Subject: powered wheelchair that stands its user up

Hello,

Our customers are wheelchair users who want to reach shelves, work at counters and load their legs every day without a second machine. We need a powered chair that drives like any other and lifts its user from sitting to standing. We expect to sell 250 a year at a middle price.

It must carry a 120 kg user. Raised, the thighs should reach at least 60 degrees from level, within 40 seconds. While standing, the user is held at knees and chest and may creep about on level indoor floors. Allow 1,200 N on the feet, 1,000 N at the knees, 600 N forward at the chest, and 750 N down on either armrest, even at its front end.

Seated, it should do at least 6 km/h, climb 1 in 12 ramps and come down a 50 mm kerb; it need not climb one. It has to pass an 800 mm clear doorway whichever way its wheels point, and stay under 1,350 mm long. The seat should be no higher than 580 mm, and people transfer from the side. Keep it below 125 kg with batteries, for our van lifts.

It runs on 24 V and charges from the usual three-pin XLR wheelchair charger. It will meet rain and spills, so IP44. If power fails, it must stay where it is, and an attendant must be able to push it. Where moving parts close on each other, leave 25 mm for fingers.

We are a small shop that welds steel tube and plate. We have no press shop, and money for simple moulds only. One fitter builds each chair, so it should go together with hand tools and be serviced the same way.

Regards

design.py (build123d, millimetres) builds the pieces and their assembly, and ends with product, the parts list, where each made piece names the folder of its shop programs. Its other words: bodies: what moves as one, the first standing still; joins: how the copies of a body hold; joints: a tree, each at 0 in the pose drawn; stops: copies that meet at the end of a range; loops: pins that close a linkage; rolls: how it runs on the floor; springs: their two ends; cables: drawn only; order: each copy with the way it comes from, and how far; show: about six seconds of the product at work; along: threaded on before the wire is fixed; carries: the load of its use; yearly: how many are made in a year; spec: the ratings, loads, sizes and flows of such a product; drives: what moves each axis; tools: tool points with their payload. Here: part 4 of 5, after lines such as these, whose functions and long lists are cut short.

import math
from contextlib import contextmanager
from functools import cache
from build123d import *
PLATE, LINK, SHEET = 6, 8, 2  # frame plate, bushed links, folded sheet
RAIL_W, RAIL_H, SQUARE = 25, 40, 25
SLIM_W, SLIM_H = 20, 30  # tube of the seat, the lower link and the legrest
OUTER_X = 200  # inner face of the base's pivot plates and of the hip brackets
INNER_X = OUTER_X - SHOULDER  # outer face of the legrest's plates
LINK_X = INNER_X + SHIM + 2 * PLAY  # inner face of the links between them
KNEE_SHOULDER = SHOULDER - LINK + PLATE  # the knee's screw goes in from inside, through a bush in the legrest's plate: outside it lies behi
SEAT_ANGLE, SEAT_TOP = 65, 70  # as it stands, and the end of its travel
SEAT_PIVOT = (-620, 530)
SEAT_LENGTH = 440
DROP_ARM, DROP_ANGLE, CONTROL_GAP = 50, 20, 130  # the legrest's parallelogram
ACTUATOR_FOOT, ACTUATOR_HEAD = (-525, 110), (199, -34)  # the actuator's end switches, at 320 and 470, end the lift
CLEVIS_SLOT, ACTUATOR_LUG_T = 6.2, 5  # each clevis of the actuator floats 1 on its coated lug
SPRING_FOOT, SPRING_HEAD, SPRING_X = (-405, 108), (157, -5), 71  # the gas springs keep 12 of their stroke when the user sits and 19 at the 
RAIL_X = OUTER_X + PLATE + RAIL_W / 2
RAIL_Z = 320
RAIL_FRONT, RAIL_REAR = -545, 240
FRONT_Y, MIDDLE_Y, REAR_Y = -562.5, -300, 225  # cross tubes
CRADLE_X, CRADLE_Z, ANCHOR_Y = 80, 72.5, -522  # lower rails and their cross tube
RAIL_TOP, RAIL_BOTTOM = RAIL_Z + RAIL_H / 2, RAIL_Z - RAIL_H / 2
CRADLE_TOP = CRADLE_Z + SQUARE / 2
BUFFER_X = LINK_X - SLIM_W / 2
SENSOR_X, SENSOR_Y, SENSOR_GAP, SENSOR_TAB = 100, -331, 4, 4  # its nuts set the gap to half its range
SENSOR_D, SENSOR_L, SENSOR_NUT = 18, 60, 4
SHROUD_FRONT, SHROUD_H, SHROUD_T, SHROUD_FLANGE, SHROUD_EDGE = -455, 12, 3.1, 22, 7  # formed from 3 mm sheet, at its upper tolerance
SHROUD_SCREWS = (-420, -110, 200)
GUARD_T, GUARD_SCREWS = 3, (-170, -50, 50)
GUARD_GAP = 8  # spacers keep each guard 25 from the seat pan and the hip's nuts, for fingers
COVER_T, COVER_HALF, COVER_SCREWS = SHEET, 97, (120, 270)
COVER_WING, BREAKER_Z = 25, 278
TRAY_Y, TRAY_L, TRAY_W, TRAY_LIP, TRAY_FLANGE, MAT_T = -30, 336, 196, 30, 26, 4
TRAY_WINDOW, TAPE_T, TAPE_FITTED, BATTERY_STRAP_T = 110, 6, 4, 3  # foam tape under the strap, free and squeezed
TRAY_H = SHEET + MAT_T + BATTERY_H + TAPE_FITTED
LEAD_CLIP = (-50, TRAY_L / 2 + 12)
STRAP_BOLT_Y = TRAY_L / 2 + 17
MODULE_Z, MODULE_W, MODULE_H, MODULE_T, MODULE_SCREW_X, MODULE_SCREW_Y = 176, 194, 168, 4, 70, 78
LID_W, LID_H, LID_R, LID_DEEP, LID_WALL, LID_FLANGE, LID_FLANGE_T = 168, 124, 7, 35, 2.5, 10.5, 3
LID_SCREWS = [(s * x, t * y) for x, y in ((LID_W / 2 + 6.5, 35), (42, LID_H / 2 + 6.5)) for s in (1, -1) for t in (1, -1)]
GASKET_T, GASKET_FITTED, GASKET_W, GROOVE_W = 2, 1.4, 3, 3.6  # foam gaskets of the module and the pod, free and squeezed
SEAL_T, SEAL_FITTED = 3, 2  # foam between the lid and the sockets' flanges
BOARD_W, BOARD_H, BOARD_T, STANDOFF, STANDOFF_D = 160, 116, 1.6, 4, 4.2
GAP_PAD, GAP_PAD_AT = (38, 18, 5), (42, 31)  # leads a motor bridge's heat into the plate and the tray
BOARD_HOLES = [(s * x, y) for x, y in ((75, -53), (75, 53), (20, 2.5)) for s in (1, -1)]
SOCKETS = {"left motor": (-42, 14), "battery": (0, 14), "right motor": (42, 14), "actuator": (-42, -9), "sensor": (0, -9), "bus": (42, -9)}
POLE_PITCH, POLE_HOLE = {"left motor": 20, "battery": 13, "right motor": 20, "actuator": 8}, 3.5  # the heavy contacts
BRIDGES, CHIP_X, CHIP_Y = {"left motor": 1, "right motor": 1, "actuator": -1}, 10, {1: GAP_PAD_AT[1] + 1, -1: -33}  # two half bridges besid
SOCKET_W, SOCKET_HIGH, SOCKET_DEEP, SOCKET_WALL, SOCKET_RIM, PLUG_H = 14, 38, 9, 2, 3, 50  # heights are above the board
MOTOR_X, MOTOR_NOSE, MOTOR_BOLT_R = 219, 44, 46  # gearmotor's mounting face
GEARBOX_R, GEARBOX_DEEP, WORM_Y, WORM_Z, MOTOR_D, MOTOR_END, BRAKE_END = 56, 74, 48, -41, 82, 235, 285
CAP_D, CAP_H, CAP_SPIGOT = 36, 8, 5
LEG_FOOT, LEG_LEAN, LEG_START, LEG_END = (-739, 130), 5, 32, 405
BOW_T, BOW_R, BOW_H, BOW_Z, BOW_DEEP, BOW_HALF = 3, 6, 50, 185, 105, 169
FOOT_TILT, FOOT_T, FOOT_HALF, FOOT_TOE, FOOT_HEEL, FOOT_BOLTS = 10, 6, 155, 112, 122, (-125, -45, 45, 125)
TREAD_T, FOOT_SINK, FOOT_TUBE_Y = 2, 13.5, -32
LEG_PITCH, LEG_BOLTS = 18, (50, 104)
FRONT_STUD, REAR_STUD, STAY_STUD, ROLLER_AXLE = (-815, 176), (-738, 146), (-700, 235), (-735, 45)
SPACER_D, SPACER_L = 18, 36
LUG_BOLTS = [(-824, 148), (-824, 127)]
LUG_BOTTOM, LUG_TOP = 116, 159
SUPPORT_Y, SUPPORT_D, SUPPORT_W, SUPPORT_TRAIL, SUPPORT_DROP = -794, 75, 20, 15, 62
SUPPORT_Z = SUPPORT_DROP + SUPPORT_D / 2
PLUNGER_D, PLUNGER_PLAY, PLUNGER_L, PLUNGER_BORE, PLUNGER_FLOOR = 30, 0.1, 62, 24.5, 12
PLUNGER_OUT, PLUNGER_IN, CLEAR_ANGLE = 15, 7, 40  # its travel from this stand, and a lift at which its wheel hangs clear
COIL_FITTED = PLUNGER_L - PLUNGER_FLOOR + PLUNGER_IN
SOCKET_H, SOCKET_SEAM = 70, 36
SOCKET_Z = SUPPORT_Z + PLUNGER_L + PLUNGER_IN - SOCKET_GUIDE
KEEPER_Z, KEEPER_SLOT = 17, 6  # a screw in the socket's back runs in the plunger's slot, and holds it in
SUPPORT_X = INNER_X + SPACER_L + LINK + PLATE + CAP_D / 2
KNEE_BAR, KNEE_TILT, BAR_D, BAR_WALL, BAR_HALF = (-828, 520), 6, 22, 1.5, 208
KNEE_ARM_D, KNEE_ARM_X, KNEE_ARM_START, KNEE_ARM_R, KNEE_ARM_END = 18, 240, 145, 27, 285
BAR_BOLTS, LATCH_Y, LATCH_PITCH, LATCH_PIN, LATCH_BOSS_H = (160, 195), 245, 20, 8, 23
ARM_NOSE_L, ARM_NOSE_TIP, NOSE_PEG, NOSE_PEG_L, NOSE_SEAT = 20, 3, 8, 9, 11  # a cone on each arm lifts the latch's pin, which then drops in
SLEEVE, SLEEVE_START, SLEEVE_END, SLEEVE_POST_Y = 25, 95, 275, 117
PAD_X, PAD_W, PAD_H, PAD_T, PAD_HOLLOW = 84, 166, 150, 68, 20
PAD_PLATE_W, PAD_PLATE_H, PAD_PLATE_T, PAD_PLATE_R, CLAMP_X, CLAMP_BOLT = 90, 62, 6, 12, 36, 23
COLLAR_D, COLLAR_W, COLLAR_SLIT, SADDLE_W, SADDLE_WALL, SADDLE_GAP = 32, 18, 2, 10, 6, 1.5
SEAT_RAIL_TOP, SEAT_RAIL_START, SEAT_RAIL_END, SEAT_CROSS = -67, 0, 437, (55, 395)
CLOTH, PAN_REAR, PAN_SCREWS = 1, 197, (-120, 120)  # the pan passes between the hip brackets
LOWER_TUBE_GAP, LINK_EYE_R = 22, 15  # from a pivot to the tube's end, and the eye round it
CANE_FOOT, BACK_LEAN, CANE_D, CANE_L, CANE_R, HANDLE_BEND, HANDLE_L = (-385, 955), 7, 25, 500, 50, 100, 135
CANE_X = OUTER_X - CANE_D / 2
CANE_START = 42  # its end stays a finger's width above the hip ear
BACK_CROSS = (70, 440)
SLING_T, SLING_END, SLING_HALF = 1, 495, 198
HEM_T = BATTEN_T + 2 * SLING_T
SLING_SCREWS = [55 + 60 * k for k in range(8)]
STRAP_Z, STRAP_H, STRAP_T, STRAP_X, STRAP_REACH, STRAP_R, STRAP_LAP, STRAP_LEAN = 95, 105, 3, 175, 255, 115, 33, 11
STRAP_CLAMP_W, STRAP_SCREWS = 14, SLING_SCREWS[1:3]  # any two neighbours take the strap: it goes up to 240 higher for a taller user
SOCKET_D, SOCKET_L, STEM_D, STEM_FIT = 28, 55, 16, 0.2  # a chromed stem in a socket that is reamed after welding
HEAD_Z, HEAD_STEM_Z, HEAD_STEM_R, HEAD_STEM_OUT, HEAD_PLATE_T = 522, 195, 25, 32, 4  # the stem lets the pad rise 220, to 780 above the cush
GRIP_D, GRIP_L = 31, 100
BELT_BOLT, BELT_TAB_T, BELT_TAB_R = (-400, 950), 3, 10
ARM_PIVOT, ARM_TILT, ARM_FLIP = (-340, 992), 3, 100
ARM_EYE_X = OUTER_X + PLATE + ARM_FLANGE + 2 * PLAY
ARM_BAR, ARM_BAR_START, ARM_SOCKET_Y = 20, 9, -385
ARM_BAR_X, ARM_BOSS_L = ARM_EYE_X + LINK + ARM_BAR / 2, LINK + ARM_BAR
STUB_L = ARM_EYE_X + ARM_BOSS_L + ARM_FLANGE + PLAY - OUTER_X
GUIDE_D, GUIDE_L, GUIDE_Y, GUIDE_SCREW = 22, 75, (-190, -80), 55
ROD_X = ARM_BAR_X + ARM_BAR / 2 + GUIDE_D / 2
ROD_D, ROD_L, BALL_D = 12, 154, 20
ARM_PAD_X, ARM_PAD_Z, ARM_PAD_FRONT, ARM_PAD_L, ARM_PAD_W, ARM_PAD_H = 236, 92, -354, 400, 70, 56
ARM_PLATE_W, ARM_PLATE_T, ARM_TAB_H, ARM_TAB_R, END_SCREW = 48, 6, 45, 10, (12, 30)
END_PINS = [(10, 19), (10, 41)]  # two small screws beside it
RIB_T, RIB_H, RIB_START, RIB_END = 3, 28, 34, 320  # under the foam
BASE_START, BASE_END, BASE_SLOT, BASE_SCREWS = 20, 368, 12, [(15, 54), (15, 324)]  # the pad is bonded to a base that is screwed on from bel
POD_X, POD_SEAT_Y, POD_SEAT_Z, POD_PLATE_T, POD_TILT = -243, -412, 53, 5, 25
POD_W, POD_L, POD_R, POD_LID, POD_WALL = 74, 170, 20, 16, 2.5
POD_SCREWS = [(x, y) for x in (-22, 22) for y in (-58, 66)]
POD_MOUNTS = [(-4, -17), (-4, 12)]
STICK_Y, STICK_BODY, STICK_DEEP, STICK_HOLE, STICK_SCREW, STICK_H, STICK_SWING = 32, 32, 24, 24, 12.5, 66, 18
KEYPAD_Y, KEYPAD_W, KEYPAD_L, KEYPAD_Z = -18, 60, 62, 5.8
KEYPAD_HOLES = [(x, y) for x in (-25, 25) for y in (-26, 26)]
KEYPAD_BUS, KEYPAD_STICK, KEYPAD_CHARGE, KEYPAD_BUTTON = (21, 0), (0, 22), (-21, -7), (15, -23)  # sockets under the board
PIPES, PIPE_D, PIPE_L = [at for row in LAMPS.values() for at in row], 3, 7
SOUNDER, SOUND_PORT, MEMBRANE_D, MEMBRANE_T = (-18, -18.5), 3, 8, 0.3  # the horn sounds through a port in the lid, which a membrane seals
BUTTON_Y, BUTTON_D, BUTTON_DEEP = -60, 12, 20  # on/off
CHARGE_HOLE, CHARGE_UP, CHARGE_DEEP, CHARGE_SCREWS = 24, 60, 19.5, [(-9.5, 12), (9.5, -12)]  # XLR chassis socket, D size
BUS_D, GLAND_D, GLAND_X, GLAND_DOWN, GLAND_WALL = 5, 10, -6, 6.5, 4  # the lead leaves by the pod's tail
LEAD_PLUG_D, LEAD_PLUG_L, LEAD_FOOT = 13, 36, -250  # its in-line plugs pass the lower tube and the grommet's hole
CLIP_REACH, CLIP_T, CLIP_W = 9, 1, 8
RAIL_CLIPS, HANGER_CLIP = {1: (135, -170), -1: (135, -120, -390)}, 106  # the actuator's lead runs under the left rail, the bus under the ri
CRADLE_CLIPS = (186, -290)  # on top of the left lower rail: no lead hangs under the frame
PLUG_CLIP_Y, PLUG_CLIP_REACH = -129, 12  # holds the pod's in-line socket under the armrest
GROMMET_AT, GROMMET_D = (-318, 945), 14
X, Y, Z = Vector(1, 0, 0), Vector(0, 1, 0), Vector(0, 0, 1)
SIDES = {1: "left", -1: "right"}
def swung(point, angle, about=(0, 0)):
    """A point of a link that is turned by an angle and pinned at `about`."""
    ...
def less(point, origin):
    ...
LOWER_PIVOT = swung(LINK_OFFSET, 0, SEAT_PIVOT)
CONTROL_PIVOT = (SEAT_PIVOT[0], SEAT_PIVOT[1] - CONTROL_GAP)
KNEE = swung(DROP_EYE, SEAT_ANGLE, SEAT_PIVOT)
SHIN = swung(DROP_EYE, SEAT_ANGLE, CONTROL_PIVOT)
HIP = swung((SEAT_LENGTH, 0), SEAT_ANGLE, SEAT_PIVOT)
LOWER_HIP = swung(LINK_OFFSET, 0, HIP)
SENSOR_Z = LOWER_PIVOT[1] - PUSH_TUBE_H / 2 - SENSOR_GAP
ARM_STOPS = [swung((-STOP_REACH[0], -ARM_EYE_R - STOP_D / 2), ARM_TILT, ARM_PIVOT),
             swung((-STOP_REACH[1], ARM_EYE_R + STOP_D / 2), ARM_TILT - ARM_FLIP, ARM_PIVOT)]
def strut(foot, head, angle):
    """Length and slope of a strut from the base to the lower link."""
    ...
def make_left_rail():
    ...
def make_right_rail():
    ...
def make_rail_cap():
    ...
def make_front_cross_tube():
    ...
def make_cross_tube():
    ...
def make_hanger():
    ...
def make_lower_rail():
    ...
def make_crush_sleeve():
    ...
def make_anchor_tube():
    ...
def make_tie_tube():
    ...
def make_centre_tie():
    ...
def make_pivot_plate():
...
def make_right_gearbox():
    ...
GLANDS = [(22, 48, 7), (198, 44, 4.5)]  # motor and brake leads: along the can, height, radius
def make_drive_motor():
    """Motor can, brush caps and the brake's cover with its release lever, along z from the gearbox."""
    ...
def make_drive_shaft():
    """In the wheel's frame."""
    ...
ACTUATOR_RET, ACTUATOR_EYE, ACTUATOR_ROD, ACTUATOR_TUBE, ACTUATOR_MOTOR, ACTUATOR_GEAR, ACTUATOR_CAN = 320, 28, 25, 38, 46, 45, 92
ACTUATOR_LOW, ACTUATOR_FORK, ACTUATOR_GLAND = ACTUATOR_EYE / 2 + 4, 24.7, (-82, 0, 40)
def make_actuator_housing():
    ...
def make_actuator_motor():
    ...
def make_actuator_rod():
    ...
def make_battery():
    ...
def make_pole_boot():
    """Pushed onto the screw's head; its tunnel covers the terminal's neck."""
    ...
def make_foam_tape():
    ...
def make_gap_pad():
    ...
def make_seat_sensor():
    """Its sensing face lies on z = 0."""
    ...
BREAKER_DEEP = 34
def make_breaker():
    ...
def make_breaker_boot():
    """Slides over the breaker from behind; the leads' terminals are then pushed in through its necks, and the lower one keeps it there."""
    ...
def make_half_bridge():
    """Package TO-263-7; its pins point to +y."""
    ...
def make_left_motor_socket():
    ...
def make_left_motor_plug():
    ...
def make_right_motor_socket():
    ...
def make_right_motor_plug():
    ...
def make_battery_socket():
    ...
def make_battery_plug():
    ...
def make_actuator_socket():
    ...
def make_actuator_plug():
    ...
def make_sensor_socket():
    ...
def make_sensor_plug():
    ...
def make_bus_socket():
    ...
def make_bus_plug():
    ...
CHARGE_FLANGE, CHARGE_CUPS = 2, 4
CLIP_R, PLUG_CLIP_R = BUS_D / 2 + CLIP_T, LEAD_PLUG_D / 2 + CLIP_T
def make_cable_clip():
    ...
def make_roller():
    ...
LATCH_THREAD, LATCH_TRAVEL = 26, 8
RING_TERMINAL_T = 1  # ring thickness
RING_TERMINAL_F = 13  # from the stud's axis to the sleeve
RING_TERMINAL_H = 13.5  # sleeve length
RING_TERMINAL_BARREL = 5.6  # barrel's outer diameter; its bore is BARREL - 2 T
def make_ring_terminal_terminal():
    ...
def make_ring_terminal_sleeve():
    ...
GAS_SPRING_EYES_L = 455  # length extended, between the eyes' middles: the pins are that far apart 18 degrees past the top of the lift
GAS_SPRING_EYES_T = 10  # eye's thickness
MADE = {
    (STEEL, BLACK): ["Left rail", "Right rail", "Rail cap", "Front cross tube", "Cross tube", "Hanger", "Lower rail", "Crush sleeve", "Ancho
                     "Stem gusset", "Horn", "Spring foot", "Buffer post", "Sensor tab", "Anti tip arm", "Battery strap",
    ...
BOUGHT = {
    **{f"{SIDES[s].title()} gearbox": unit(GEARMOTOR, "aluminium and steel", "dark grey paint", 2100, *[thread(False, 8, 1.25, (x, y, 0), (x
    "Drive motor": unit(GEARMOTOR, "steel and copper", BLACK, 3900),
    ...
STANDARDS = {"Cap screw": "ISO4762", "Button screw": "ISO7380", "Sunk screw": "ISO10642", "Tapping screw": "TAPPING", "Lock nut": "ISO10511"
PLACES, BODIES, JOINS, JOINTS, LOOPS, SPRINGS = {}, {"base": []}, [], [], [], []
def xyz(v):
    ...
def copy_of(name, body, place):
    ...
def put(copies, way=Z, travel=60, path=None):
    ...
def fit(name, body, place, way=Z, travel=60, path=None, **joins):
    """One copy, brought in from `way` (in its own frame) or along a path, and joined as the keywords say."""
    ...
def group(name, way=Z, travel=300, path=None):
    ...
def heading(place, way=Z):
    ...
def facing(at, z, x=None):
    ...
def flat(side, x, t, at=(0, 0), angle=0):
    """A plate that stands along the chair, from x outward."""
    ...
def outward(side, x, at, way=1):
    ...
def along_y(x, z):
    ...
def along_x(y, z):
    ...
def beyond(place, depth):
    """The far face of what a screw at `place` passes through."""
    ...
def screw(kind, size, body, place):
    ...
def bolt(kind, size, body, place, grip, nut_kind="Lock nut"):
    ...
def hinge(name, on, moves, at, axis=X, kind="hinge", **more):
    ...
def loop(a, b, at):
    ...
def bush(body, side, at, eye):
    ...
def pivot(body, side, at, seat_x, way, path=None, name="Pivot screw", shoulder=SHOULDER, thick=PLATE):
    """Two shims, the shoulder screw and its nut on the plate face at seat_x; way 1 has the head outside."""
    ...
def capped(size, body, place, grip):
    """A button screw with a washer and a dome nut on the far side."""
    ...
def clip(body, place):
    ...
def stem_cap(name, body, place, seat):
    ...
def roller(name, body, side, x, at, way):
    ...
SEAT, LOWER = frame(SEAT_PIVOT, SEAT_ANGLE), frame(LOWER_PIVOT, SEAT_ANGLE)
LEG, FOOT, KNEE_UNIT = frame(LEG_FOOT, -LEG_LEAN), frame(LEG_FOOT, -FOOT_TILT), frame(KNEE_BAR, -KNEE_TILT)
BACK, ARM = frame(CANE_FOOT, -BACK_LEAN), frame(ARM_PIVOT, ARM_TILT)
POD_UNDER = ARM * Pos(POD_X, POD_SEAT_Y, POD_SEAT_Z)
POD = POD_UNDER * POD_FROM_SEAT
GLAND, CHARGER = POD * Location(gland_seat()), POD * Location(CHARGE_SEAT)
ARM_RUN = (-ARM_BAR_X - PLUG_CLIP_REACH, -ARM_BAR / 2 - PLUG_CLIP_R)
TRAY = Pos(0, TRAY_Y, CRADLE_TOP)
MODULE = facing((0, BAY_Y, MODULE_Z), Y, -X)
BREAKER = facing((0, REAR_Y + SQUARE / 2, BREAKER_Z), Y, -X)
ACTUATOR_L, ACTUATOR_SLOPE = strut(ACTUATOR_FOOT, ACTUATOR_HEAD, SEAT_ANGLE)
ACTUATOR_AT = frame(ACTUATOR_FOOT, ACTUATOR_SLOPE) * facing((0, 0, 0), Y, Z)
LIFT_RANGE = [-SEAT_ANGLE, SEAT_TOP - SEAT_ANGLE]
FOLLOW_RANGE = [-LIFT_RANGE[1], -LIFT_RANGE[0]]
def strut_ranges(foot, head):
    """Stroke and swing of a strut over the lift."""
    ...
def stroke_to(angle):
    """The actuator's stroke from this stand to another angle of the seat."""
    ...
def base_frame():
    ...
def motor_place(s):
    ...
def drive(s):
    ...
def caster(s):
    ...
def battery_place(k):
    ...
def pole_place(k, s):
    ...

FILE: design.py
def socket_place(name):
    """The lower row is turned round, so that every latch faces outward."""
    return MODULE * Pos(*SOCKETS[name], MODULE_T + STANDOFF + BOARD_T) * Rot(0, 0, 180 * (SOCKETS[name][1] < 0))


def electrics():
    b = "base"
    with group("battery tray", Z, 280):
        tray = fit("Battery tray", b, TRAY)
        for x, y in module_screws():
            fit("Stud", b, MODULE * Pos(x, y, -SHEET), -Z, 20, press=tray)  # self-clinching
    for x, y in tray_bolts():
        bolt("Button screw", "M6x35", b, TRAY * Pos(x, y, SHEET), SHEET + SQUARE)
    fit("Battery mat", b, TRAY * Pos(0, 0, SHEET), travel=280)
    with group("power module", path=[Y * 24, Z * 260]):
        sink = fit("Module plate", b, MODULE)
        for x, y in BOARD_HOLES:
            fit("Standoff", b, MODULE * Pos(x, y, 0), -Z, 15, press=sink)  # self-clinching
        for s in SIDES:
            fit("Gap pad", b, MODULE * Pos(s * GAP_PAD_AT[0], GAP_PAD_AT[1], MODULE_T), glue=sink)
        with group("power board", Y, 40):
            board = fit("Power board", b, MODULE * Pos(0, 0, MODULE_T + STANDOFF))
            for name, way in BRIDGES.items():
                for s in SIDES:
                    fit("Half bridge", b, MODULE * Pos(SOCKETS[name][0] + s * CHIP_X, CHIP_Y[way], MODULE_T + STANDOFF + BOARD_T) * Rot(0, 0, 90 - 90 * way), travel=10, solder=board)
            sockets = {name: fit(f"{name.capitalize()} socket", b, socket_place(name), solder=board) for name in SOCKETS}
        for x, y in BOARD_HOLES:
            screw("Button screw", "M3x6", b, MODULE * Pos(x, y, MODULE_T + STANDOFF + BOARD_T))
        with group("module lid", Y, 60):
            lid = fit("Module lid", b, MODULE * Pos(0, 0, MODULE_T))
            fit("Socket gasket", b, MODULE * Pos(0, 0, MODULE_T + LID_DEEP - LID_WALL - SEAL_T), -Z, glue=lid)
            fit("Lid gasket", b, MODULE * Pos(0, 0, MODULE_T + GASKET_FITTED - GASKET_T), -Z, 10, glue=lid)
        for x, y in LID_SCREWS:
            screw("Button screw", "M3x6", b, MODULE * Pos(x, y, MODULE_T + LID_FLANGE_T))
    for x, y in module_screws():
        fit("Lock nut M4", b, MODULE * Pos(x, y, MODULE_T), travel=12)
    for k in (0, 1):
        fit("Battery", b, battery_place(k), travel=270)
    with group("battery strap", Z, 100):
        strap = fit("Battery strap", b, TRAY * Pos(0, 0, TRAY_H))
        fit("Foam tape", b, TRAY * Pos(0, 0, TRAY_H - TAPE_T), -Z, glue=strap)
    clip(b, TRAY * Pos(*LEAD_CLIP, TRAY_H) * Rot(0, 0, 90))
    for s in SIDES:
        bolt("Button screw", "M5x12", b, TRAY * Pos(0, s * STRAP_BOLT_Y, TRAY_H + BATTERY_STRAP_T), BATTERY_STRAP_T + SHEET)
        for k in (0, 1):
            put([copy_of(name, b, pole_place(k, s)) for name in ("Ring terminal", "Terminal sleeve")], Z, 100)
            pole = screw("Cap screw", "M6x10", b, pole_place(k, s) * Pos(0, 0, RING_TERMINAL_T))
            fit("Pole boot", b, pole_place(k, s), travel=20, press=pole)
    for name in SOCKETS:
        fit(f"{name.capitalize()} plug", b, socket_place(name), snap=sockets[name])
    with group("rear cover", Y, 80):
        fit("Rear cover", b, Pos(0, REAR_Y + SQUARE / 2, 0))
        case = fit("Breaker", b, BREAKER, -Z)
        fit("Reset boot", b, BREAKER * Pos(0, 0, COVER_T))
        fit("Breaker boot", b, BREAKER, -Z, press=case)
    for x, z in cover_screws():
        screw("Tapping screw", "4.2x13", b, facing((x, REAR_Y + SQUARE / 2 + COVER_T, z), Y))


def front_cover():
    front = facing((0, FRONT_Y - SQUARE / 2, 0), -Y, X)
    fit("Front cover", "base", front)
    for x, z in cover_screws():
        screw("Tapping screw", "4.2x13", "base", front * Pos(x, z, COVER_T))


def shroud():
    fit("Shroud", "base", Pos(0, 0, RAIL_TOP), Y, RAIL_REAR - SHROUD_FRONT + 20)
    for s in SIDES:
        for y in SHROUD_SCREWS:
            screw("Tapping screw", "4.2x13", "base", Pos(s * RAIL_X, y, RAIL_TOP + SHROUD_T))


def guards():
    for s in SIDES:
        for y in GUARD_SCREWS:
            fit("Guard spacer", "base", outward(s, SHROUD_HALF, (y, RAIL_Z)), travel=15)
        fit("Side guard", "base", flat(s, SHROUD_HALF + GUARD_GAP, GUARD_T), Z * s)
        for y in GUARD_SCREWS:
            screw("Tapping screw", "4.2x19", "base", outward(s, SHROUD_HALF + GUARD_GAP + GUARD_T, (y, RAIL_Z)))


def lower_link():
    b = "lower link"
    with group(b, heading(LOWER, Y), 300):
        push = fit("Push tube", b, LOWER * along_x(ACTUATOR_HEAD[0], 0))
        fit("Actuator head", b, LOWER * flat(1, -ACTUATOR_LUG_T / 2, ACTUATOR_LUG_T, ACTUATOR_HEAD), -Y, weld=push)
        eyes, tubes = [], {}
        for s in SIDES:
            fit("Spring head", b, LOWER * flat(s, SPRING_X + GAS_SPRING_EYES_T / 2 + 0.5, PLATE, SPRING_HEAD), -X, weld=push)
            tubes[s] = fit("Lower tube", b, LOWER * along_y(s * BUFFER_X, 0), X * -s, weld=push)
            for u, turn, at in ((0, 0, LOWER_PIVOT), (SEAT_LENGTH, 180, LOWER_HIP)):
                eyes.append((s, at, fit("Link eye", b, LOWER * flat(s, LINK_X, LINK, (u, 0), turn), Z * s, weld=tubes[s])))
        for eye in eyes:
            bush(b, *eye)
        for s, name in ((1, "Slim plug"), (-1, "Cable plug")):
            for u, way in ((LOWER_TUBE_GAP, -Y), (SEAT_LENGTH - LOWER_TUBE_GAP, Y)):
                fit(name, b, LOWER * facing((s * BUFFER_X, u, 0), way, X), travel=50, press=tubes[s])
    for s in SIDES:
        pivot("base", s, LOWER_PIVOT, OUTER_X, -1)
    hinge(b, "base", b, (0, *LOWER_PIVOT), range=LIFT_RANGE)
    gas_springs()  # free of load, with the link lifted past its travel; the actuator is pinned last and draws it down
    head = swung(ACTUATOR_HEAD, SEAT_ANGLE, LOWER_PIVOT)
    actuator_pin(b, head)
    loop("actuator rod", b, (0, *head))


def gas_springs():
    head, (length, slope) = swung(SPRING_HEAD, SEAT_ANGLE, LOWER_PIVOT), strut(SPRING_FOOT, SPRING_HEAD, SEAT_ANGLE)
    stroke, swing = strut_ranges(SPRING_FOOT, SPRING_HEAD)
    for s in SIDES:
        rod, tube = f"{SIDES[s]} spring rod", f"{SIDES[s]} spring tube"
        at = flat(1, s * SPRING_X, 0, SPRING_FOOT, slope)
        put([copy_of(name, body, at * Pos(x, 0, 0) * Rot(0, 0, 180)) for name, body, x in (("Gas spring rod", rod, GAS_SPRING_EYES_L), ("Gas spring tube", tube, length))], X * -s, 30)
        for body, point in (("base", SPRING_FOOT), ("lower link", head)):
            seat = outward(s, SPRING_X + GAS_SPRING_EYES_T / 2 + 0.5, point, -1)
            fit("Spring shim", body, seat * Pos(0, 0, GAS_SPRING_EYES_T + 0.8), travel=20)
            fit("Spring pin", body, seat, travel=26)
            fit("Nut M6", body, beyond(seat, PLATE), travel=12)
        hinge(f"{SIDES[s]} spring swing", "base", rod, at.position, range=swing)
        hinge(f"{SIDES[s]} spring", rod, tube, at.position, heading(at, X), "slide", range=stroke)
        loop(tube, "lower link", (s * SPRING_X, *head))


def actuator_pin(body, point):
    seat = outward(1, -ACTUATOR_ROD / 2, point)
    fit("Actuator pin", body, seat, path=[X * 55, Z * 400 if body == "base" else Y * 150])
    fit("Washer M8", body, beyond(seat, 0), travel=16)
    fit("Lock nut M8", body, beyond(seat, 1.6), travel=16)


def actuator():
    stroke, swing = strut_ranges(ACTUATOR_FOOT, ACTUATOR_HEAD)
    parts = [copy_of("Actuator housing", "actuator", ACTUATOR_AT), copy_of("Actuator motor", "actuator", ACTUATOR_AT),
             copy_of("Actuator rod", "actuator rod", ACTUATOR_AT * Pos(0, 0, ACTUATOR_L - ACTUATOR_RET))]
    put(parts, heading(ACTUATOR_AT), 500)
    actuator_pin("base", ACTUATOR_FOOT)
    hinge("actuator swing", "base", "actuator", ACTUATOR_AT.position, range=swing)
    hinge("actuator", "actuator", "actuator rod", ACTUATOR_AT.position, heading(ACTUATOR_AT), "slide", range=stroke)


def seat():
    b, z = "seat", SEAT_RAIL_TOP - SLIM_H / 2
    with group(b, heading(SEAT), 200):
        rails = {1: fit("Seat rail", b, SEAT * along_y(BUFFER_X, z))}
        cross = [fit("Seat cross tube", b, SEAT * along_x(u, z), Y, weld=rails[1]) for u in SEAT_CROSS]
        rails[-1] = fit("Seat rail", b, SEAT * along_y(-BUFFER_X, z), X, weld=cross)
        ears = {s: [fit(name, b, SEAT * flat(s, LINK_X, LINK, (u, 0)), Z * s, weld=rails[s]) for name, u in (("Knee ear", 0), ("Hip ear", SEAT_LENGTH))] for s in SIDES}
        for s in SIDES:
            for at, ear in zip((SEAT_PIVOT, HIP), ears[s]):
                bush(b, s, at, ear)
            for u, way in ((SEAT_RAIL_START, -Y), (SEAT_RAIL_END, Y)):
                fit("Slim plug", b, SEAT * facing((s * BUFFER_X, u, z), way, X), travel=15, press=rails[s])
        pan = fit("Seat pan", b, SEAT * Pos(0, 0, SEAT_RAIL_TOP))
        for x in PAN_SCREWS:
            for u in SEAT_CROSS:
                screw("Tapping screw", "4.2x13", b, SEAT * Pos(x, u, SEAT_RAIL_TOP + SHEET))
    for s in SIDES:
        pivot("base", s, SEAT_PIVOT, OUTER_X, -1)
    hinge("lift", "base", b, (0, *SEAT_PIVOT), range=LIFT_RANGE)
    return pan


def seat_cushion(pan):
    top = SEAT * Pos(0, 0, SEAT_RAIL_TOP + SHEET)
    with group("seat cushion", heading(SEAT), 80):
        foam = fit("Seat foam", "seat", top, glue=pan)  # hook-and-loop tape
        cloth = fit("Seat cover", "seat", top, travel=80, glue=foam)
        fit("Seat piping", "seat", top, travel=40, sew=cloth)


def legrest():
    b = "legrest"
    with group(b, path=[(0, 0, 36), (0, -300, 10)]):
        bow, tubes, knees = fit("Calf bow", b, LEG * Pos(0, 0, BOW_Z)), {}, {}
        for s in SIDES:
            tubes[s] = fit("Leg tube", b, LEG * Pos(s * LEG_X, 0, 0), -Y, weld=bow)
            for z in LEG_BOLTS:
                fit("Leg sleeve", b, LEG * outward(s, LEG_X - SLIM_W / 2, (0, z)), travel=25, weld=tubes[s])
            fit("Foot cheek", b, flat(s, INNER_X - PLATE, PLATE, LEG_FOOT), Z * s, weld=tubes[s])
            knees[s] = fit("Knee plate", b, flat(s, INNER_X - PLATE, PLATE, KNEE), Z * s, weld=tubes[s])
            post = fit("Sleeve post", b, KNEE_UNIT * outward(s, 0, (SLEEVE_POST_Y, 0)), weld=knees[s])
            sleeve = fit("Knee sleeve", b, KNEE_UNIT * along_y(s * KNEE_ARM_X, 0), X * -s, weld=post)
            fit("Latch boss", b, KNEE_UNIT * Pos(s * KNEE_ARM_X, LATCH_Y, SLEEVE / 2), weld=sleeve)
        fit("Calf pad", b, LEG * facing((0, BOW_DEEP - BOW_T, BOW_Z), -Y, X), glue=bow)
        for s in SIDES:
            fit("Slim plug", b, LEG * Pos(s * LEG_X, 0, LEG_END), travel=15, press=tubes[s])
            fit("Knee bush", b, outward(s, INNER_X - PLATE, KNEE, -1), travel=15, press=knees[s])
            fit("Sleeve liner", b, KNEE_UNIT * along_y(s * KNEE_ARM_X, 0), -Z, SLEEVE_END - SLEEVE_START + 10)
            roller(f"{SIDES[s]} foot roller", b, s, INNER_X - PLATE, ROLLER_AXLE, -1)
            support(s)
        footrest(b)
        for s in SIDES:
            body = f"{SIDES[s]} control link"
            with group(body, X * s, 30):
                link = fit("Control link", body, flat(s, LINK_X, LINK, CONTROL_PIVOT, 180 - DROP_ANGLE + SEAT_ANGLE))
                for at in (CONTROL_PIVOT, SHIN):
                    bush(body, s, at, link)
            pivot(b, s, SHIN, INNER_X, 1)
            hinge(body, "base", body, (s * LINK_X, *CONTROL_PIVOT), range=LIFT_RANGE)
            loop(body, b, (s * LINK_X, *SHIN))
    for s in SIDES:
        pivot("seat", s, KNEE, LINK_X, -1, name="Knee screw", shoulder=KNEE_SHOULDER, thick=LINK)
        pivot("base", s, CONTROL_PIVOT, OUTER_X, -1, [X * -60 * s, Y * -300])
    hinge("legrest", "seat", b, (0, *KNEE), range=FOLLOW_RANGE)


def footrest(b):
    with group("footrest", -Y, 280):  # bolted at one of seven heights; listed as fixed
        cross = fit("Foot tube", b, FOOT * along_x(FOOT_TUBE_Y, -RAIL_W / 2))
        for x in FOOT_BOLTS:
            fit("Crush sleeve", b, FOOT * Pos(x, FOOT_TUBE_Y, -RAIL_W), weld=cross)
        for s in SIDES:
            fit("Foot hanger", b, flat(s, CARRIER_X, PLATE, LEG_FOOT), Z * s, weld=cross)
        board = fit("Footplate", b, FOOT, -Y, 280)
        for x in FOOT_BOLTS:
            bolt("Sunk screw", "M6x40", b, FOOT * Pos(x, FOOT_TUBE_Y, FOOT_T), FOOT_T + RAIL_W)
        for s in SIDES:
            fit("Foot mat", b, FOOT * Pos(0, 0, FOOT_T + TREAD_T / 2) * Rot(0, 90 - 90 * s, 0) * Pos(0, 0, -TREAD_T / 2), Z * s, 12, glue=board)
    for s in SIDES:
        for z in LEG_BOLTS:
            capped("M6x40", b, LEG * outward(s, CARRIER_X, (0, z), -1), INNER_X - CARRIER_X)


def support(s):
    b, (plunger, fork, wheel) = "legrest", (f"{SIDES[s]} support {part}" for part in ("plunger", "caster", "wheel"))
    face, seat_, mouth = INNER_X + SPACER_L, Pos(s * SUPPORT_X, SUPPORT_Y, SUPPORT_Z), Pos(s * SUPPORT_X, SUPPORT_Y, SOCKET_Z)
    floor, keeper = seat_ * Pos(0, 0, PLUNGER_FLOOR), mouth * facing((0, CAP_D / 2, KEEPER_Z), Y)
    axle = outward(s, SUPPORT_X, (SUPPORT_Y + SUPPORT_TRAIL, SUPPORT_Z - SUPPORT_DROP))
    for name, at in (("Long spacer", FRONT_STUD), ("Short spacer", REAR_STUD), ("Short spacer", STAY_STUD)):
        fit(name, b, outward(s, INNER_X, at))
    dy, dz = less(STAY_STUD, REAR_STUD)
    fit("Support stay", b, flat(s, face - PLATE, PLATE, REAR_STUD, math.degrees(math.atan2(dz, dy))), Z * s)
    fit("Support bracket", b, flat(s, face, LINK, FRONT_STUD), Z * s)
    capped("M8x60", b, outward(s, face + LINK, FRONT_STUD), SPACER_L + LINK + PLATE)
    bolt("Button screw", "M8x60", b, outward(s, face + LINK, REAR_STUD), SPACER_L + LINK + PLATE)
    bolt("Button screw", "M8x50", b, outward(s, INNER_X - PLATE, STAY_STUD, -1), SPACER_L + PLATE, "Dome nut")
    with group(fork, X * s):
        lug = fit("Support lug", b, flat(s, face + LINK, PLATE, (SUPPORT_Y, LUG_BOTTOM)))
        socket = fit("Support socket", b, mouth, X * s, weld=lug)
        coil = fit("Support spring", b, floor, -Z, 70)
        fit("Support plunger", plunger, seat_, -Z, 70)
        fit("Washer M5", b, keeper, travel=10)
        screw("Button screw", "M5x6", b, keeper * Pos(0, 0, 1))
        put([copy_of("Support head", plunger, seat_), copy_of("Support fork", fork, seat_), copy_of("Support axle", fork, axle), copy_of("Support wheel", wheel, axle)], -Z, 40)
        stem_cap(fork, b, mouth * Pos(0, 0, SOCKET_H), socket)
    for at in LUG_BOLTS:
        fit("Washer M6", b, outward(s, face + LINK + PLATE, at), travel=10)
        screw("Cap screw", "M6x16", b, outward(s, face + LINK + PLATE + 1.6, at))
    SPRINGS.append({"copy": coil, "from": [plunger, xyz(floor.position)], "to": [b, xyz(floor.position + Z * COIL_FITTED)]})
    hinge(plunger, b, plunger, seat_.position, Z, "slide", range=[-PLUNGER_OUT, PLUNGER_IN], after={"actuator": stroke_to(CLEAR_ANGLE)}, holds_by="load")
    hinge(fork, plunger, fork, seat_.position, Z)
    hinge(wheel, fork, wheel, axle.position)


def knee_support():
    b, across = "knee support", lambda x: KNEE_UNIT * facing((x, 0, 0), X, -Z)
    with group(b, heading(KNEE_UNIT, -Y), 240):
        bar = fit("Knee bar", b, KNEE_UNIT * along_x(0, 0))
        for s in SIDES:
            places = [s * (PAD_X - CLAMP_X), s * (PAD_X + CLAMP_X)]  # a pad slides and tilts when its saddles are slack; listed as fixed
            collars = [fit("Knee collar", b, across(x - COLLAR_W / 2), Z * s, 200, clamp=bar) for x in places]
            back = KNEE_UNIT * facing((s * PAD_X, COLLAR_D / 2, 0), Y, X)
            shell = fit("Pad plate", b, back)
            for x, collar in zip(places, collars):
                fit("Knee saddle", b, across(x - SADDLE_W / 2), -Y, clamp=collar)
                for t in SIDES:
                    screw("Cap screw", "M4x35", b, KNEE_UNIT * facing((x, SADDLE_EAR, t * CLAMP_BOLT), -Y))
            fit("Knee pad", b, back, glue=shell)
        for s in SIDES:
            arm = fit("Knee arm", b, KNEE_UNIT * facing((s * KNEE_ARM_START, 0, 0), X * s, Y), travel=80)
            fit("Arm nose", b, KNEE_UNIT * facing((s * KNEE_ARM_X, KNEE_ARM_END, 0), Y), travel=15, press=arm)
            for x in BAR_BOLTS:
                capped("M6x30", b, beyond(KNEE_UNIT * Pos(s * x, 0, 0), BAR_D / 2), BAR_D)
    for s in SIDES:
        at, body = KNEE_UNIT * Pos(s * KNEE_ARM_X, LATCH_Y, SLEEVE / 2 + LATCH_BOSS_H), f"{SIDES[s]} latch"
        parts = [copy_of("Latch body", "legrest", at), copy_of("Latch plunger", body, at)]
        put(parts, heading(at), 40)
        hinge(body, "legrest", body, at.position, heading(at), "slide", range=[0, LATCH_TRAVEL], holds_by=parts)
    hinge(b, "legrest", b, KNEE_UNIT.position, heading(KNEE_UNIT, -Y), "slide", range=[0, KNEE_ARM_END + ARM_NOSE_L - SLEEVE_START + 10], comes_out=True,
          after={f"{side} latch": LATCH_TRAVEL for side in SIDES.values()}, holds_by=["Latch plunger-1", "Knee arm-1"])


HANDLE_END = Pos(*[(c[0], 0, c[1]) for c in [swung((-CANE_R, HANDLE_L), -HANDLE_BEND, (CANE_R, CANE_L - CANE_START))]][0]) * Rot(0, HANDLE_BEND, 0)

def back():
    b, canes = "back", {s: BACK * Pos(s * CANE_X, 0, CANE_START) * Rot(0, 0, 90) for s in SIDES}
    front, socket_y = BACK * facing((0, -CANE_D / 2, 0), -Y, X), (ARM_BAR + SOCKET_D) / 2
    socket_at = BACK * Pos(0, socket_y, BACK_CROSS[1] - SOCKET_L / 2) * Rot(0, 0, 90)
    with group(b, Y, 200):
        tubes = {1: fit("Cane", b, canes[1])}
        cross = [fit("Back cross tube", b, BACK * along_x(0, z), -Z, weld=tubes[1]) for z in BACK_CROSS]
        tubes[-1] = fit("Cane", b, canes[-1], Y, weld=cross)
        fit("Stem socket", b, socket_at, X, weld=cross[1])
        for s in SIDES:
            bracket = fit("Hip bracket", b, flat(s, OUTER_X, PLATE, HIP), Z * s, weld=tubes[s])
            for at in ARM_STOPS:
                fit("Stop pin", b, outward(s, OUTER_X, at), weld=bracket)
            fit("Arm stub", b, outward(s, OUTER_X, ARM_PIVOT), weld=bracket)
        for s in SIDES:
            fit("Hand grip", b, canes[s] * HANDLE_END, travel=GRIP_L + 10, press=tubes[s])
        fit("Grommet", b, outward(-1, OUTER_X, GROMMET_AT), travel=15)
    for s in SIDES:
        for at in (HIP, LOWER_HIP):
            pivot(b, s, at, OUTER_X, -1)
    hinge("hip", "seat", b, (0, *HIP), range=FOLLOW_RANGE)
    loop("lower link", b, (0, *LOWER_HIP))
    for s, names in ((1, ("Belt retractor", "Belt tongue")), (-1, ("Belt buckle",))):
        anchor = outward(s, OUTER_X + PLATE, BELT_BOLT)
        put([copy_of(name, b, anchor) for name in names], X * s, 80)
        screw("Button screw", "M8x10", b, anchor * Pos(0, 0, BELT_TAB_T))
    for s in SIDES:
        armrest(s)
    with group("back upholstery", heading(front), 30):
        sling = fit("Back sling", b, BACK * Pos(0, -CANE_D / 2, 0))
        for s in SIDES:
            fit("Sling batten", b, front * Pos(s * CANE_X, 0, SLING_T), Y, SLING_END)
        fit("Back foam", b, front * Pos(0, 0, HEM_T), glue=sling)
        fit("Back cover", b, front * Pos(0, 0, HEM_T), sew=sling)
    for s, tape in ((1, "Loop tape"), (-1, "Hook tape")):
        at = BACK * Pos(0, -CANE_D / 2 - HEM_T, STRAP_Z)
        with group(f"{SIDES[s]} strap", heading(front), 30):
            half = fit(f"{SIDES[s].title()} strap", b, at)
            fit(tape, b, at, Z, STRAP_H + 10, sew=half)
        fit("Strap clamp", b, front * Pos(s * CANE_X, 0, HEM_T + STRAP_T), travel=10)
        for z in SLING_SCREWS:
            clamped = z in STRAP_SCREWS
            screw("Tapping screw", "4.2x19" if clamped else "4.2x13", b, front * Pos(s * CANE_X, z, HEM_T + (STRAP_T + SHEET) * clamped))
    with group("headrest", heading(BACK), 300):  # its height is set by the wing screw; listed as fixed
        stem = fit("Headrest stem", b, BACK * Pos(0, socket_y, HEAD_STEM_Z) * Rot(0, 0, -90))
        end = BACK * facing((0, socket_y - HEAD_STEM_R - HEAD_STEM_OUT, HEAD_Z), -Y, X)
        shell = fit("Headrest plate", b, end, weld=stem)
        fit("Headrest pad", b, end * Pos(0, 0, HEAD_PLATE_T), glue=shell)
    fit("Wing screw", b, socket_at * facing((STEM_D / 2 + 10, 0, SOCKET_SCREW), X, Y), travel=15)


def armrest(s):
    side = SIDES[s]
    b, turn = f"{side} armrest", Rot(0, 0, 90 - 90 * s)
    socket_at = ARM * Pos(s * ARM_BAR_X, ARM_SOCKET_Y, -ARM_BAR / 2) * turn
    guides = [ARM * Pos(s * ROD_X, y, -ARM_BAR / 2) * turn for y in GUIDE_Y]
    with group(b, X * s, 100):
        bar = fit("Arm bar", b, ARM * along_y(s * ARM_BAR_X, 0))
        boss = fit("Arm boss", b, outward(s, ARM_EYE_X, ARM_PIVOT), weld=bar)
        fit("Arm eye", b, ARM * flat(s, ARM_EYE_X, LINK), Z * -s, weld=[bar, boss])
        fit("Stem socket", b, socket_at, weld=bar)
        fit("Arm web", b, ARM * flat(s, ARM_BAR_X - 4, SHEET), Y, weld=bar)
        for at in guides:
            fit("Guide sleeve", b, at, Z, weld=bar)
        for x, way in ((ARM_EYE_X, -1), (ARM_EYE_X + ARM_BOSS_L, 1)):
            fit("Arm bush", b, outward(s, x, ARM_PIVOT, way), travel=15, press=boss)
        top = ARM * Pos(s * ARM_PAD_X, ARM_PAD_FRONT, ARM_PAD_Z)
        for y, at in zip(GUIDE_Y, guides):  # pinned at one of three heights; listed as fixed
            fit("Guide rod", b, ARM * Pos(s * ROD_X, y, ARM_PAD_Z - ROD_L), travel=ROD_L)
            fit("Thumb screw", b, at * facing((GUIDE_D / 2, 0, GUIDE_SCREW), X), travel=25)
            fit("Ball end", b, ARM * facing((s * ROD_X, y, ARM_PAD_Z - ROD_L), -Z), travel=15)
        with group(f"{side} arm plate", heading(ARM), 30):
            shell = fit(f"{side.title()} arm plate", b, top)
            fit("Arm rib", b, top * Pos(0, 0, ARM_PLATE_T) * flat(1, -RIB_T / 2, RIB_T), Y, weld=shell)
        for y in GUIDE_Y:
            screw("Button screw", "M6x16", b, ARM * Pos(s * ROD_X, y, ARM_PAD_Z + ARM_PLATE_T))
        with group(f"{side} arm pad", heading(ARM), 60):
            base = fit("Pad base", b, top * Pos(0, 0, ARM_PLATE_T + SHEET / 2) * Rot(0, 90 - 90 * s, 0) * Pos(0, 0, -SHEET / 2))
            fit("Arm pad", b, top, glue=base)
        for x, y in BASE_SCREWS:
            screw("Tapping screw", "4.2x13", b, top * facing((s * x, y, 0), -Z))
        cap = top * (facing((0, 0, 0), -Y, X) if s < 0 else facing((0, -SHEET, 0), Y, -X))
        fit("Arm cap", b, cap, Z * -s)
        end = top * facing((-s * END_SCREW[0], -SHEET, END_SCREW[1]), -Y)
        fit("Wide washer", b, end, travel=10)
        screw("Button screw", "M5x8", b, end * Pos(0, 0, 1.2))
        for x, z in END_PINS:
            screw("Button screw", "M3x6", b, top * facing((-s * x, -SHEET, z), -Y))
        if s < 0:
            pod(b)
            fit("Wing screw", b, socket_at * facing((STEM_D / 2 + 10, 0, SOCKET_SCREW), X, Y), travel=15)
            under = ARM * facing((-ARM_BAR_X, PLUG_CLIP_Y, -ARM_BAR / 2), -Z, -X)
            with group("lead plugs", heading(under), 30):
                plugs = [copy_of(name, b, ARM * facing((ARM_RUN[0], PLUG_CLIP_Y - 6, ARM_RUN[1]), -Y, X)) for name in ("Lead plug", "Lead socket")]
                put(plugs)
                fit("Plug clip", b, under, path=[heading(ARM, Y) * LEAD_PLUG_L], clamp=plugs[1])
            screw("Tapping screw", "4.2x13", b, under * Pos(0, 0, 2 * CLIP_T))
    stub = outward(s, OUTER_X + STUB_L, ARM_PIVOT)
    fit("Arm washer", "back", stub, travel=15)
    screw("Button screw", "M8x16", "back", stub * Pos(0, 0, 2))
    hinge(b, "back", b, (s * ARM_EYE_X, *ARM_PIVOT), range=[-ARM_FLIP, 0])


def pod(b):
    under, board = POD_LID - POD_WALL, POD * Pos(0, KEYPAD_Y, KEYPAD_Z)
    with group("pod", heading(ARM), 60):  # its height and swivel are set by the wing screw; listed as fixed
        shell = fit("Pod base", b, POD)
        for x, y in POD_MOUNTS:
            fit("Insert", b, POD_UNDER * facing((x, y, 0), -Z), travel=10, press=shell)  # melted in
        fit("Cable gland", b, GLAND, travel=15)
        fit("Gland nut", b, beyond(GLAND, GLAND_WALL), travel=6)
        fit("Charge socket", b, CHARGER, travel=30)
        for x, y in CHARGE_SCREWS:
            screw("Tapping screw", "2.9x9.5", b, CHARGER * Pos(x, y, CHARGE_FLANGE))
        fit("Pod gasket", b, POD, travel=10, glue=shell)
        with group("pod lid", heading(POD), 40):
            lid = fit("Pod lid", b, POD)
            for x, y in PIPES:
                fit("Light pipe", b, POD * Pos(x, KEYPAD_Y + y, POD_LID), travel=12, glue=lid)
            fit("Horn membrane", b, board * Pos(*SOUNDER, under - KEYPAD_Z - MEMBRANE_T), -Z, glue=lid)
            fit("Power button", b, POD * Pos(0, BUTTON_Y, POD_LID), travel=25)
            fit("Button nut", b, beyond(POD * Pos(0, BUTTON_Y, POD_LID), POD_WALL), travel=25)
            stick = POD * Pos(0, STICK_Y, under)
            parts = [copy_of("Joystick base", b, stick), *[copy_of(name, name.lower(), stick * Pos(0, 0, 4)) for name in ("Joystick gimbal", "Joystick")]]
            put(parts, heading(POD, -Z), 80)
            for x, y in stick_screws():
                screw("Button screw", "M3x8", b, POD * Pos(x, y, POD_LID))
            fit("Key mat", b, POD * Pos(0, KEYPAD_Y, under - KEY_MAT_T), -Z, glue=lid)  # its edge is bonded, and seals the keys
            fit("Keypad board", b, board, -Z)
            for x, y in KEYPAD_HOLES:
                screw("Tapping screw", "2.2x6.5", b, beyond(board * Pos(x, y, 0), 0))
        for x, y in POD_SCREWS:
            screw("Tapping screw", "2.9x13", b, beyond(POD * Pos(x, y, 0), 4))
        with group("pod mount", heading(ARM, -Z), 30):
            mount = fit("Pod plate", b, POD_UNDER * Pos(0, 0, -POD_PLATE_T))
            fit("Pod post", b, ARM * Pos(-ARM_BAR_X, ARM_SOCKET_Y, POD_SEAT_Z - POD_PLATE_T - POD_POST_L), -Z, weld=mount)
        for x, y in POD_MOUNTS:
            screw("Button screw", "M4x10", b, beyond(POD_UNDER * Pos(x, y, 0), POD_PLATE_T))
    swing = [-STICK_SWING, STICK_SWING]
    hinge("stick ahead", b, "joystick gimbal", (stick * Pos(0, 0, 4)).position, X, range=swing, holds_by=parts[:2])
    hinge("stick aside", "joystick gimbal", "joystick", (stick * Pos(0, 0, 4)).position, heading(POD, Y), range=swing, holds_by=parts[1:])


base_frame()
guards()
electrics()
for side_ in SIDES:
    drive(side_)
    caster(side_)
front_cover()
actuator()
lower_link()
shroud()
seat_pan_ = seat()
legrest()
back()
seat_cushion(seat_pan_)
knee_support()

# Wiring

def cable(d, finish, *corners_):
    """Straights between corners (body, point), rounded to a little over three diameters."""
    points = [Vector(p) for _, p in corners_]
    ways = [(b - a).normalized() for a, b in zip(points, points[1:])]
    through = [[corners_[0][0], xyz(points[0]), xyz(ways[0])]]
    for (body, _), at, coming, going in zip(corners_[1:], points[1:], ways, ways[1:]):
        back_ = 3.3 * d * math.tan(math.radians(coming.get_angle(going)) / 2)
        through += [[body, xyz(at - coming * back_), xyz(coming)], [body, xyz(at + going * back_), xyz(going)]] if back_ > 2 else [[body, xyz(at), xyz(coming + going)]]
    return {"d": d, "finish": finish, "through": through + [[corners_[-1][0], xyz(points[-1]), xyz(ways[-1])]]}


def on(body, *points, place=Location()):
    return [(body, (place * Pos(p)).position) for p in points]


def from_plug(name, out, aside=0):
    return on("base", (aside, 0, PLUG_H), (aside, 0, PLUG_H + out), place=socket_place(name))


def from_pole(k, s, out):
    end = RING_TERMINAL_F + RING_TERMINAL_H
    return on("base", (end, 0, RING_TERMINAL_BARREL / 2), (end + out, 0, RING_TERMINAL_BARREL / 2), place=pole_place(k, s))


def motor_cables(s):
    (z1, high1, _), (z2, high2, _) = GLANDS
    x, side = s * (MOTOR_X + WORM_Z), SIDES[s]
    return [cable(9, "black rubber", *from_plug(f"{side} motor", 30), *on("base", (s * 44, 229.6, 252), (s * 60, 165, 304), (x, 130, 304)), *on("base", (0, high1 + 30, z1), (0, high1, z1), place=motor_place(s))),
            cable(4, "grey rubber", *from_plug(f"{side} motor", 17, -9 * s), *on("base", (s * 58, 205, 245), (s * 75, 165, 285), (s * 165, 125, 285), (s * 165, -180, 285)),
                  *on("base", (0, high2 + 15, z2), (0, high2, z2), place=motor_place(s)))]


def up_to_rail(s):
    """From the module through the clip on a rear hanger, and up under a side rail."""
    return on("base", (s * 48, *HANGER_RUN), (s * (CRADLE_X + 10), *HANGER_RUN), (s * 195, 195, HANGER_RUN[1]), (-s * RAIL_RUN[0], 190, RAIL_RUN[1]))


RAIL_RUN = (CLIP_REACH - RAIL_X, RAIL_BOTTOM - CLIP_R)
SENSOR_RUN, ACTUATOR_RUN = [(y + CLIP_REACH, CRADLE_TOP + CLIP_R) for y in CRADLE_CLIPS]
HANGER_RUN = (REAR_Y - SQUARE / 2 - CLIP_R, HANGER_CLIP + CLIP_REACH)
LEAD_RUN = (TRAY_Y + LEAD_CLIP[1] + CLIP_REACH, CRADLE_TOP + TRAY_H + CLIP_R)
TUBE_RUN = -BUFFER_X
KEYPAD_UNDER = POD * Pos(0, KEYPAD_Y, KEYPAD_Z)
ARM_BODY = "right armrest"
CABLES = [
    cable(5, "red rubber", *from_pole(0, 1, 20), *from_pole(1, -1, 20)[::-1]),
    cable(5, "red rubber", *from_pole(1, 1, 18), *on("base", (-124, *LEAD_RUN), (LEAD_CLIP[0] + 15, *LEAD_RUN), (-8, LEAD_RUN[0], BREAKER_Z)), *on("base", (8, 0, -BREAKER_DEEP - 8), place=BREAKER)),
    cable(5, "red rubber", *on("base", (10, -16, 4 - BREAKER_DEEP), (10, -44, 4 - BREAKER_DEEP), place=BREAKER), *from_plug("battery", 26, POLE_PITCH["battery"] / 2)[::-1]),
    cable(5, "black rubber", *from_plug("battery", 22, -POLE_PITCH["battery"] / 2), *on("base", (22, 205, 250), (22, 160, 278), (-133, 40, 278)), *from_pole(0, -1, 26)[::-1]),
    *motor_cables(1), *motor_cables(-1),
    cable(BUS_D, "grey rubber", *from_plug("sensor", 22), *on("base", (0, *SENSOR_RUN), (CRADLE_X + 10, *SENSOR_RUN), (125, SENSOR_RUN[0] - 12, SENSOR_RUN[1] + 5), (125, 100, 240), (SENSOR_X, 20, RAIL_RUN[1]), (SENSOR_X, SENSOR_Y, RAIL_RUN[1]), (SENSOR_X, SENSOR_Y, SENSOR_Z - SENSOR_L))),
    cable(BUS_D, "black rubber", *from_plug("actuator", 22), *up_to_rail(1), *on("base", (-RAIL_RUN[0], RAIL_CLIPS[1][-1] - 35, RAIL_RUN[1]), (120, -250, RAIL_RUN[1]), (120, *ACTUATOR_RUN), (30, *ACTUATOR_RUN), (6, -330, 110)),
          *on("actuator", *[Vector(ACTUATOR_GLAND) + (x, 0, z) for x, z in ((-45, 22), (-18, 0), (0, 0))], place=ACTUATOR_AT)),
    cable(BUS_D, "black rubber", *from_plug("bus", 22), *up_to_rail(-1),
          *on("base", (RAIL_RUN[0], RAIL_CLIPS[-1][-1] - 15, RAIL_RUN[1]), (TUBE_RUN + 8, -470, RAIL_RUN[1]), (TUBE_RUN + 8, -544, RAIL_RUN[1]), (TUBE_RUN + 8, -544, 345)),
          *on("lower link", *[(TUBE_RUN, u, 0) for u in (15, 30, SEAT_LENGTH - 30, SEAT_LENGTH - 15)], place=LOWER),
          *on("back", (TUBE_RUN + 4, GROMMET_AT[0], LOWER_HIP[1] + 55), (TUBE_RUN + 4, *GROMMET_AT), (-233, *GROMMET_AT), (-233, GROMMET_AT[0], 897), (-233, -385, 897)),
          *on(ARM_BODY, (ARM_RUN[0], -45, ARM_RUN[1]), (ARM_RUN[0], GUIDE_Y[0] - 20, ARM_RUN[1]), (POD_X + GLAND_X, LEAD_FOOT, -ARM_BAR), place=ARM),
          *on(ARM_BODY, (0, 0, GLAND_L + 15), (0, 0, -20), place=GLAND), *on(ARM_BODY, (8, STICK_Y, -22), place=POD), *on(ARM_BODY, (*KEYPAD_BUS, -11), place=KEYPAD_UNDER)),
    cable(2, "black rubber", *on(ARM_BODY, (3, BUTTON_Y, POD_LID - BUTTON_DEEP + 2), place=POD), *on(ARM_BODY, (*KEYPAD_BUTTON, -6), place=KEYPAD_UNDER)),
    cable(2, "grey rubber", *on(ARM_BODY, (0, STICK_Y - STICK_BODY / 2, -8), place=POD), *on(ARM_BODY, (*KEYPAD_STICK, -14), (*KEYPAD_STICK, -6), place=KEYPAD_UNDER)),
    cable(2.5, "red rubber", *on(ARM_BODY, (-4, 0, -CHARGE_DEEP - CHARGE_CUPS), place=CHARGER), *on(ARM_BODY, (*KEYPAD_CHARGE, -11), place=KEYPAD_UNDER)),
]

PIECES = {name: {"folder": name.lower().replace(" ", "_"), "material": material, "finish": finish} for (material, finish), names in MADE.items() for name in names}
PIECES.update(BOUGHT)
PIECES.update({name: {"bought": f"{code} {name[len(kind) + 1:]}", "finish": "blackened steel" if name.endswith("M5x8") else "chrome"}
               for name in PLACES for kind, code in STANDARDS.items() if name.startswith(kind + " ")})


def copies(name, piece):
    return [place * piece for place in PLACES[name]]


if __name__ == "__main__":
    assembly = Compound(children=[
        *copies("Lower rail", make_lower_rail()),  # Lower rail
        *copies("Anchor tube", make_anchor_tube()),  # Anchor tube
        *copies("Centre tie", make_centre_tie()),  # Centre tie
        *copies("Tie tube", make_tie_tube()),  # Tie tube
        *copies("Actuator foot", make_actuator_foot()),  # Actuator foot
        *copies("Spring foot", make_spring_foot()),  # Spring foot
        *copies("Crush sleeve", make_crush_sleeve()),  # Crush sleeve
        *copies("Hanger", make_hanger()),  # Hanger
        *copies("Front cross tube", make_front_cross_tube()),  # Front cross tube
        *copies("Cross tube", make_cross_tube()),  # Cross tube
        *copies("Pivot plate", make_pivot_plate()),  # Pivot plate
        *copies("Left rail", make_left_rail()),  # Left rail
        *copies("Right rail", make_right_rail()),  # Right rail
        *copies("Sensor tab", make_sensor_tab()),  # Sensor tab
        *copies("Buffer post", make_buffer_post()),  # Buffer post
        *copies("Motor plate", make_motor_plate()),  # Motor plate
        *copies("Rail cap", make_rail_cap()),  # Rail cap
        *copies("Stem housing", make_stem_housing()),  # Stem housing
        *copies("Stem gusset", make_stem_gusset()),  # Stem gusset
        *copies("Horn", make_horn()),  # Horn
        *copies("Horn cap", make_horn_cap()),  # Horn cap
        *copies("Rail plug", make_rail_plug()),  # Rail plug
        *copies("Rubber buffer", make_rubber_buffer()),  # Rubber buffer
        *copies("Cable clip", make_cable_clip()),  # Cable clip
        *copies("Tapping screw 4.2x13", make_tapping_screw_4_2x13()),  # Tapping screw 4.2x13
        *copies("Seat sensor", make_seat_sensor()),  # Seat sensor
        *copies("Sensor nut", make_sensor_nut()),  # Sensor nut
        *copies("Guard spacer", make_guard_spacer()),  # Guard spacer
        *copies("Side guard", make_side_guard()),  # Side guard
        *copies("Tapping screw 4.2x19", make_tapping_screw_4_2x19()),  # Tapping screw 4.2x19
        *copies("Battery tray", make_battery_tray()),  # Battery tray
        *copies("Stud", make_stud()),  # Stud
        *copies("Button screw M6x35", make_button_screw_m6x35()),  # Button screw M6x35
        *copies("Lock nut M6", make_lock_nut_m6()),  # Lock nut M6
        *copies("Battery mat", make_battery_mat()),  # Battery mat
        *copies("Module plate", make_module_plate()),  # Module plate
        *copies("Standoff", make_standoff()),  # Standoff
        *copies("Gap pad", make_gap_pad()),  # Gap pad
        *copies("Power board", make_power_board()),  # Power board
        *copies("Half bridge", make_half_bridge()),  # Half bridge
        *copies("Left motor socket", make_left_motor_socket()),  # Left motor socket
        *copies("Battery socket", make_battery_socket()),  # Battery socket
        *copies("Right motor socket", make_right_motor_socket()),  # Right motor socket
        *copies("Actuator socket", make_actuator_socket()),  # Actuator socket
        *copies("Sensor socket", make_sensor_socket()),  # Sensor socket
        *copies("Bus socket", make_bus_socket()),  # Bus socket
        *copies("Button screw M3x6", make_button_screw_m3x6()),  # Button screw M3x6
        *copies("Module lid", make_module_lid()),  # Module lid
        *copies("Socket gasket", make_socket_gasket()),  # Socket gasket
        *copies("Lid gasket", make_lid_gasket()),  # Lid gasket
        *copies("Lock nut M4", make_lock_nut_m4()),  # Lock nut M4
        *copies("Battery", make_battery()),  # Battery
        *copies("Battery strap", make_battery_strap()),  # Battery strap
        *copies("Foam tape", make_foam_tape()),  # Foam tape
        *copies("Button screw M5x12", make_button_screw_m5x12()),  # Button screw M5x12
        *copies("Lock nut M5", make_lock_nut_m5()),  # Lock nut M5
        *copies("Ring terminal", make_ring_terminal_terminal()),  # Ring terminal
        *copies("Terminal sleeve", make_ring_terminal_sleeve()),  # Terminal sleeve
        *copies("Cap screw M6x10", make_cap_screw_m6x10()),  # Cap screw M6x10
        *copies("Pole boot", make_pole_boot()),  # Pole boot
        *copies("Left motor plug", make_left_motor_plug()),  # Left motor plug
        *copies("Battery plug", make_battery_plug()),  # Battery plug
        *copies("Right motor plug", make_right_motor_plug()),  # Right motor plug
        *copies("Actuator plug", make_actuator_plug()),  # Actuator plug
        *copies("Sensor plug", make_sensor_plug()),  # Sensor plug
        *copies("Bus plug", make_bus_plug()),  # Bus plug
        *copies("Rear cover", make_rear_cover()),  # Rear cover
        *copies("Breaker", make_breaker()),  # Breaker
        *copies("Reset boot", make_reset_boot()),  # Reset boot
        *copies("Breaker boot", make_breaker_boot()),  # Breaker boot
        *copies("Left gearbox", make_left_gearbox()),  # Left gearbox
        *copies("Drive motor", make_drive_motor()),  # Drive motor
        *copies("Drive shaft", make_drive_shaft()),  # Drive shaft
        *copies("Cap screw M8x16", make_cap_screw_m8x16()),  # Cap screw M8x16
        *copies("Anti tip arm", make_anti_tip_arm()),  # Anti tip arm
        *copies("Cap screw M8x25", make_cap_screw_m8x25()),  # Cap screw M8x25
        *copies("Lock nut M8", make_lock_nut_m8()),  # Lock nut M8
        *copies("Roller", make_roller()),  # Roller
        *copies("Roller pin", make_roller_pin()),  # Roller pin
        *copies("Nut M6", make_nut_m6()),  # Nut M6
        *copies("Wheel key", make_wheel_key()),  # Wheel key
        *copies("Drive hub", make_drive_hub()),  # Drive hub
        *copies("Drive tyre", make_drive_tyre()),  # Drive tyre
        *copies("Rim ring", make_rim_ring()),  # Rim ring
        *copies("Washer M12", make_washer_m12()),  # Washer M12
        *copies("Lock nut M12", make_lock_nut_m12()),  # Lock nut M12
        *copies("Stem bearing inner", make_stem_bearing_inner()),  # Stem bearing inner
        *copies("Stem bearing outer", make_stem_bearing_outer()),  # Stem bearing outer
        *copies("Stem spacer", make_stem_spacer()),  # Stem spacer
        *copies("Fork crown", make_fork_crown()),  # Fork crown
        *copies("Fork cheek", make_fork_cheek()),  # Fork cheek
        *copies("Caster stem", make_caster_stem()),  # Caster stem
        *copies("Stem collar", make_stem_collar()),  # Stem collar
        *copies("Caster rim", make_caster_rim()),  # Caster rim
        *copies("Caster tyre", make_caster_tyre()),  # Caster tyre
        *copies("Button screw M5x16", make_button_screw_m5x16()),  # Button screw M5x16
        *copies("Wheel bearing inner", make_wheel_bearing_inner()),  # Wheel bearing inner
        *copies("Wheel bearing outer", make_wheel_bearing_outer()),  # Wheel bearing outer
        *copies("Hub spacer", make_hub_spacer()),  # Hub spacer
        *copies("Axle spacer", make_axle_spacer()),  # Axle spacer
        *copies("Button screw M8x80", make_button_screw_m8x80()),  # Button screw M8x80
        *copies("Washer M8", make_washer_m8()),  # Washer M8
        *copies("Dome nut M8", make_dome_nut_m8()),  # Dome nut M8
        *copies("Stem cap", make_stem_cap()),  # Stem cap
        *copies("Cap ring", make_cap_ring()),  # Cap ring
        *copies("Right gearbox", make_right_gearbox()),  # Right gearbox
        *copies("Front cover", make_front_cover()),  # Front cover
        *copies("Actuator housing", make_actuator_housing()),  # Actuator housing
        *copies("Actuator motor", make_actuator_motor()),  # Actuator motor
        *copies("Actuator rod", make_actuator_rod()),  # Actuator rod
        *copies("Actuator pin", make_actuator_pin()),  # Actuator pin
        *copies("Push tube", make_push_tube()),  # Push tube
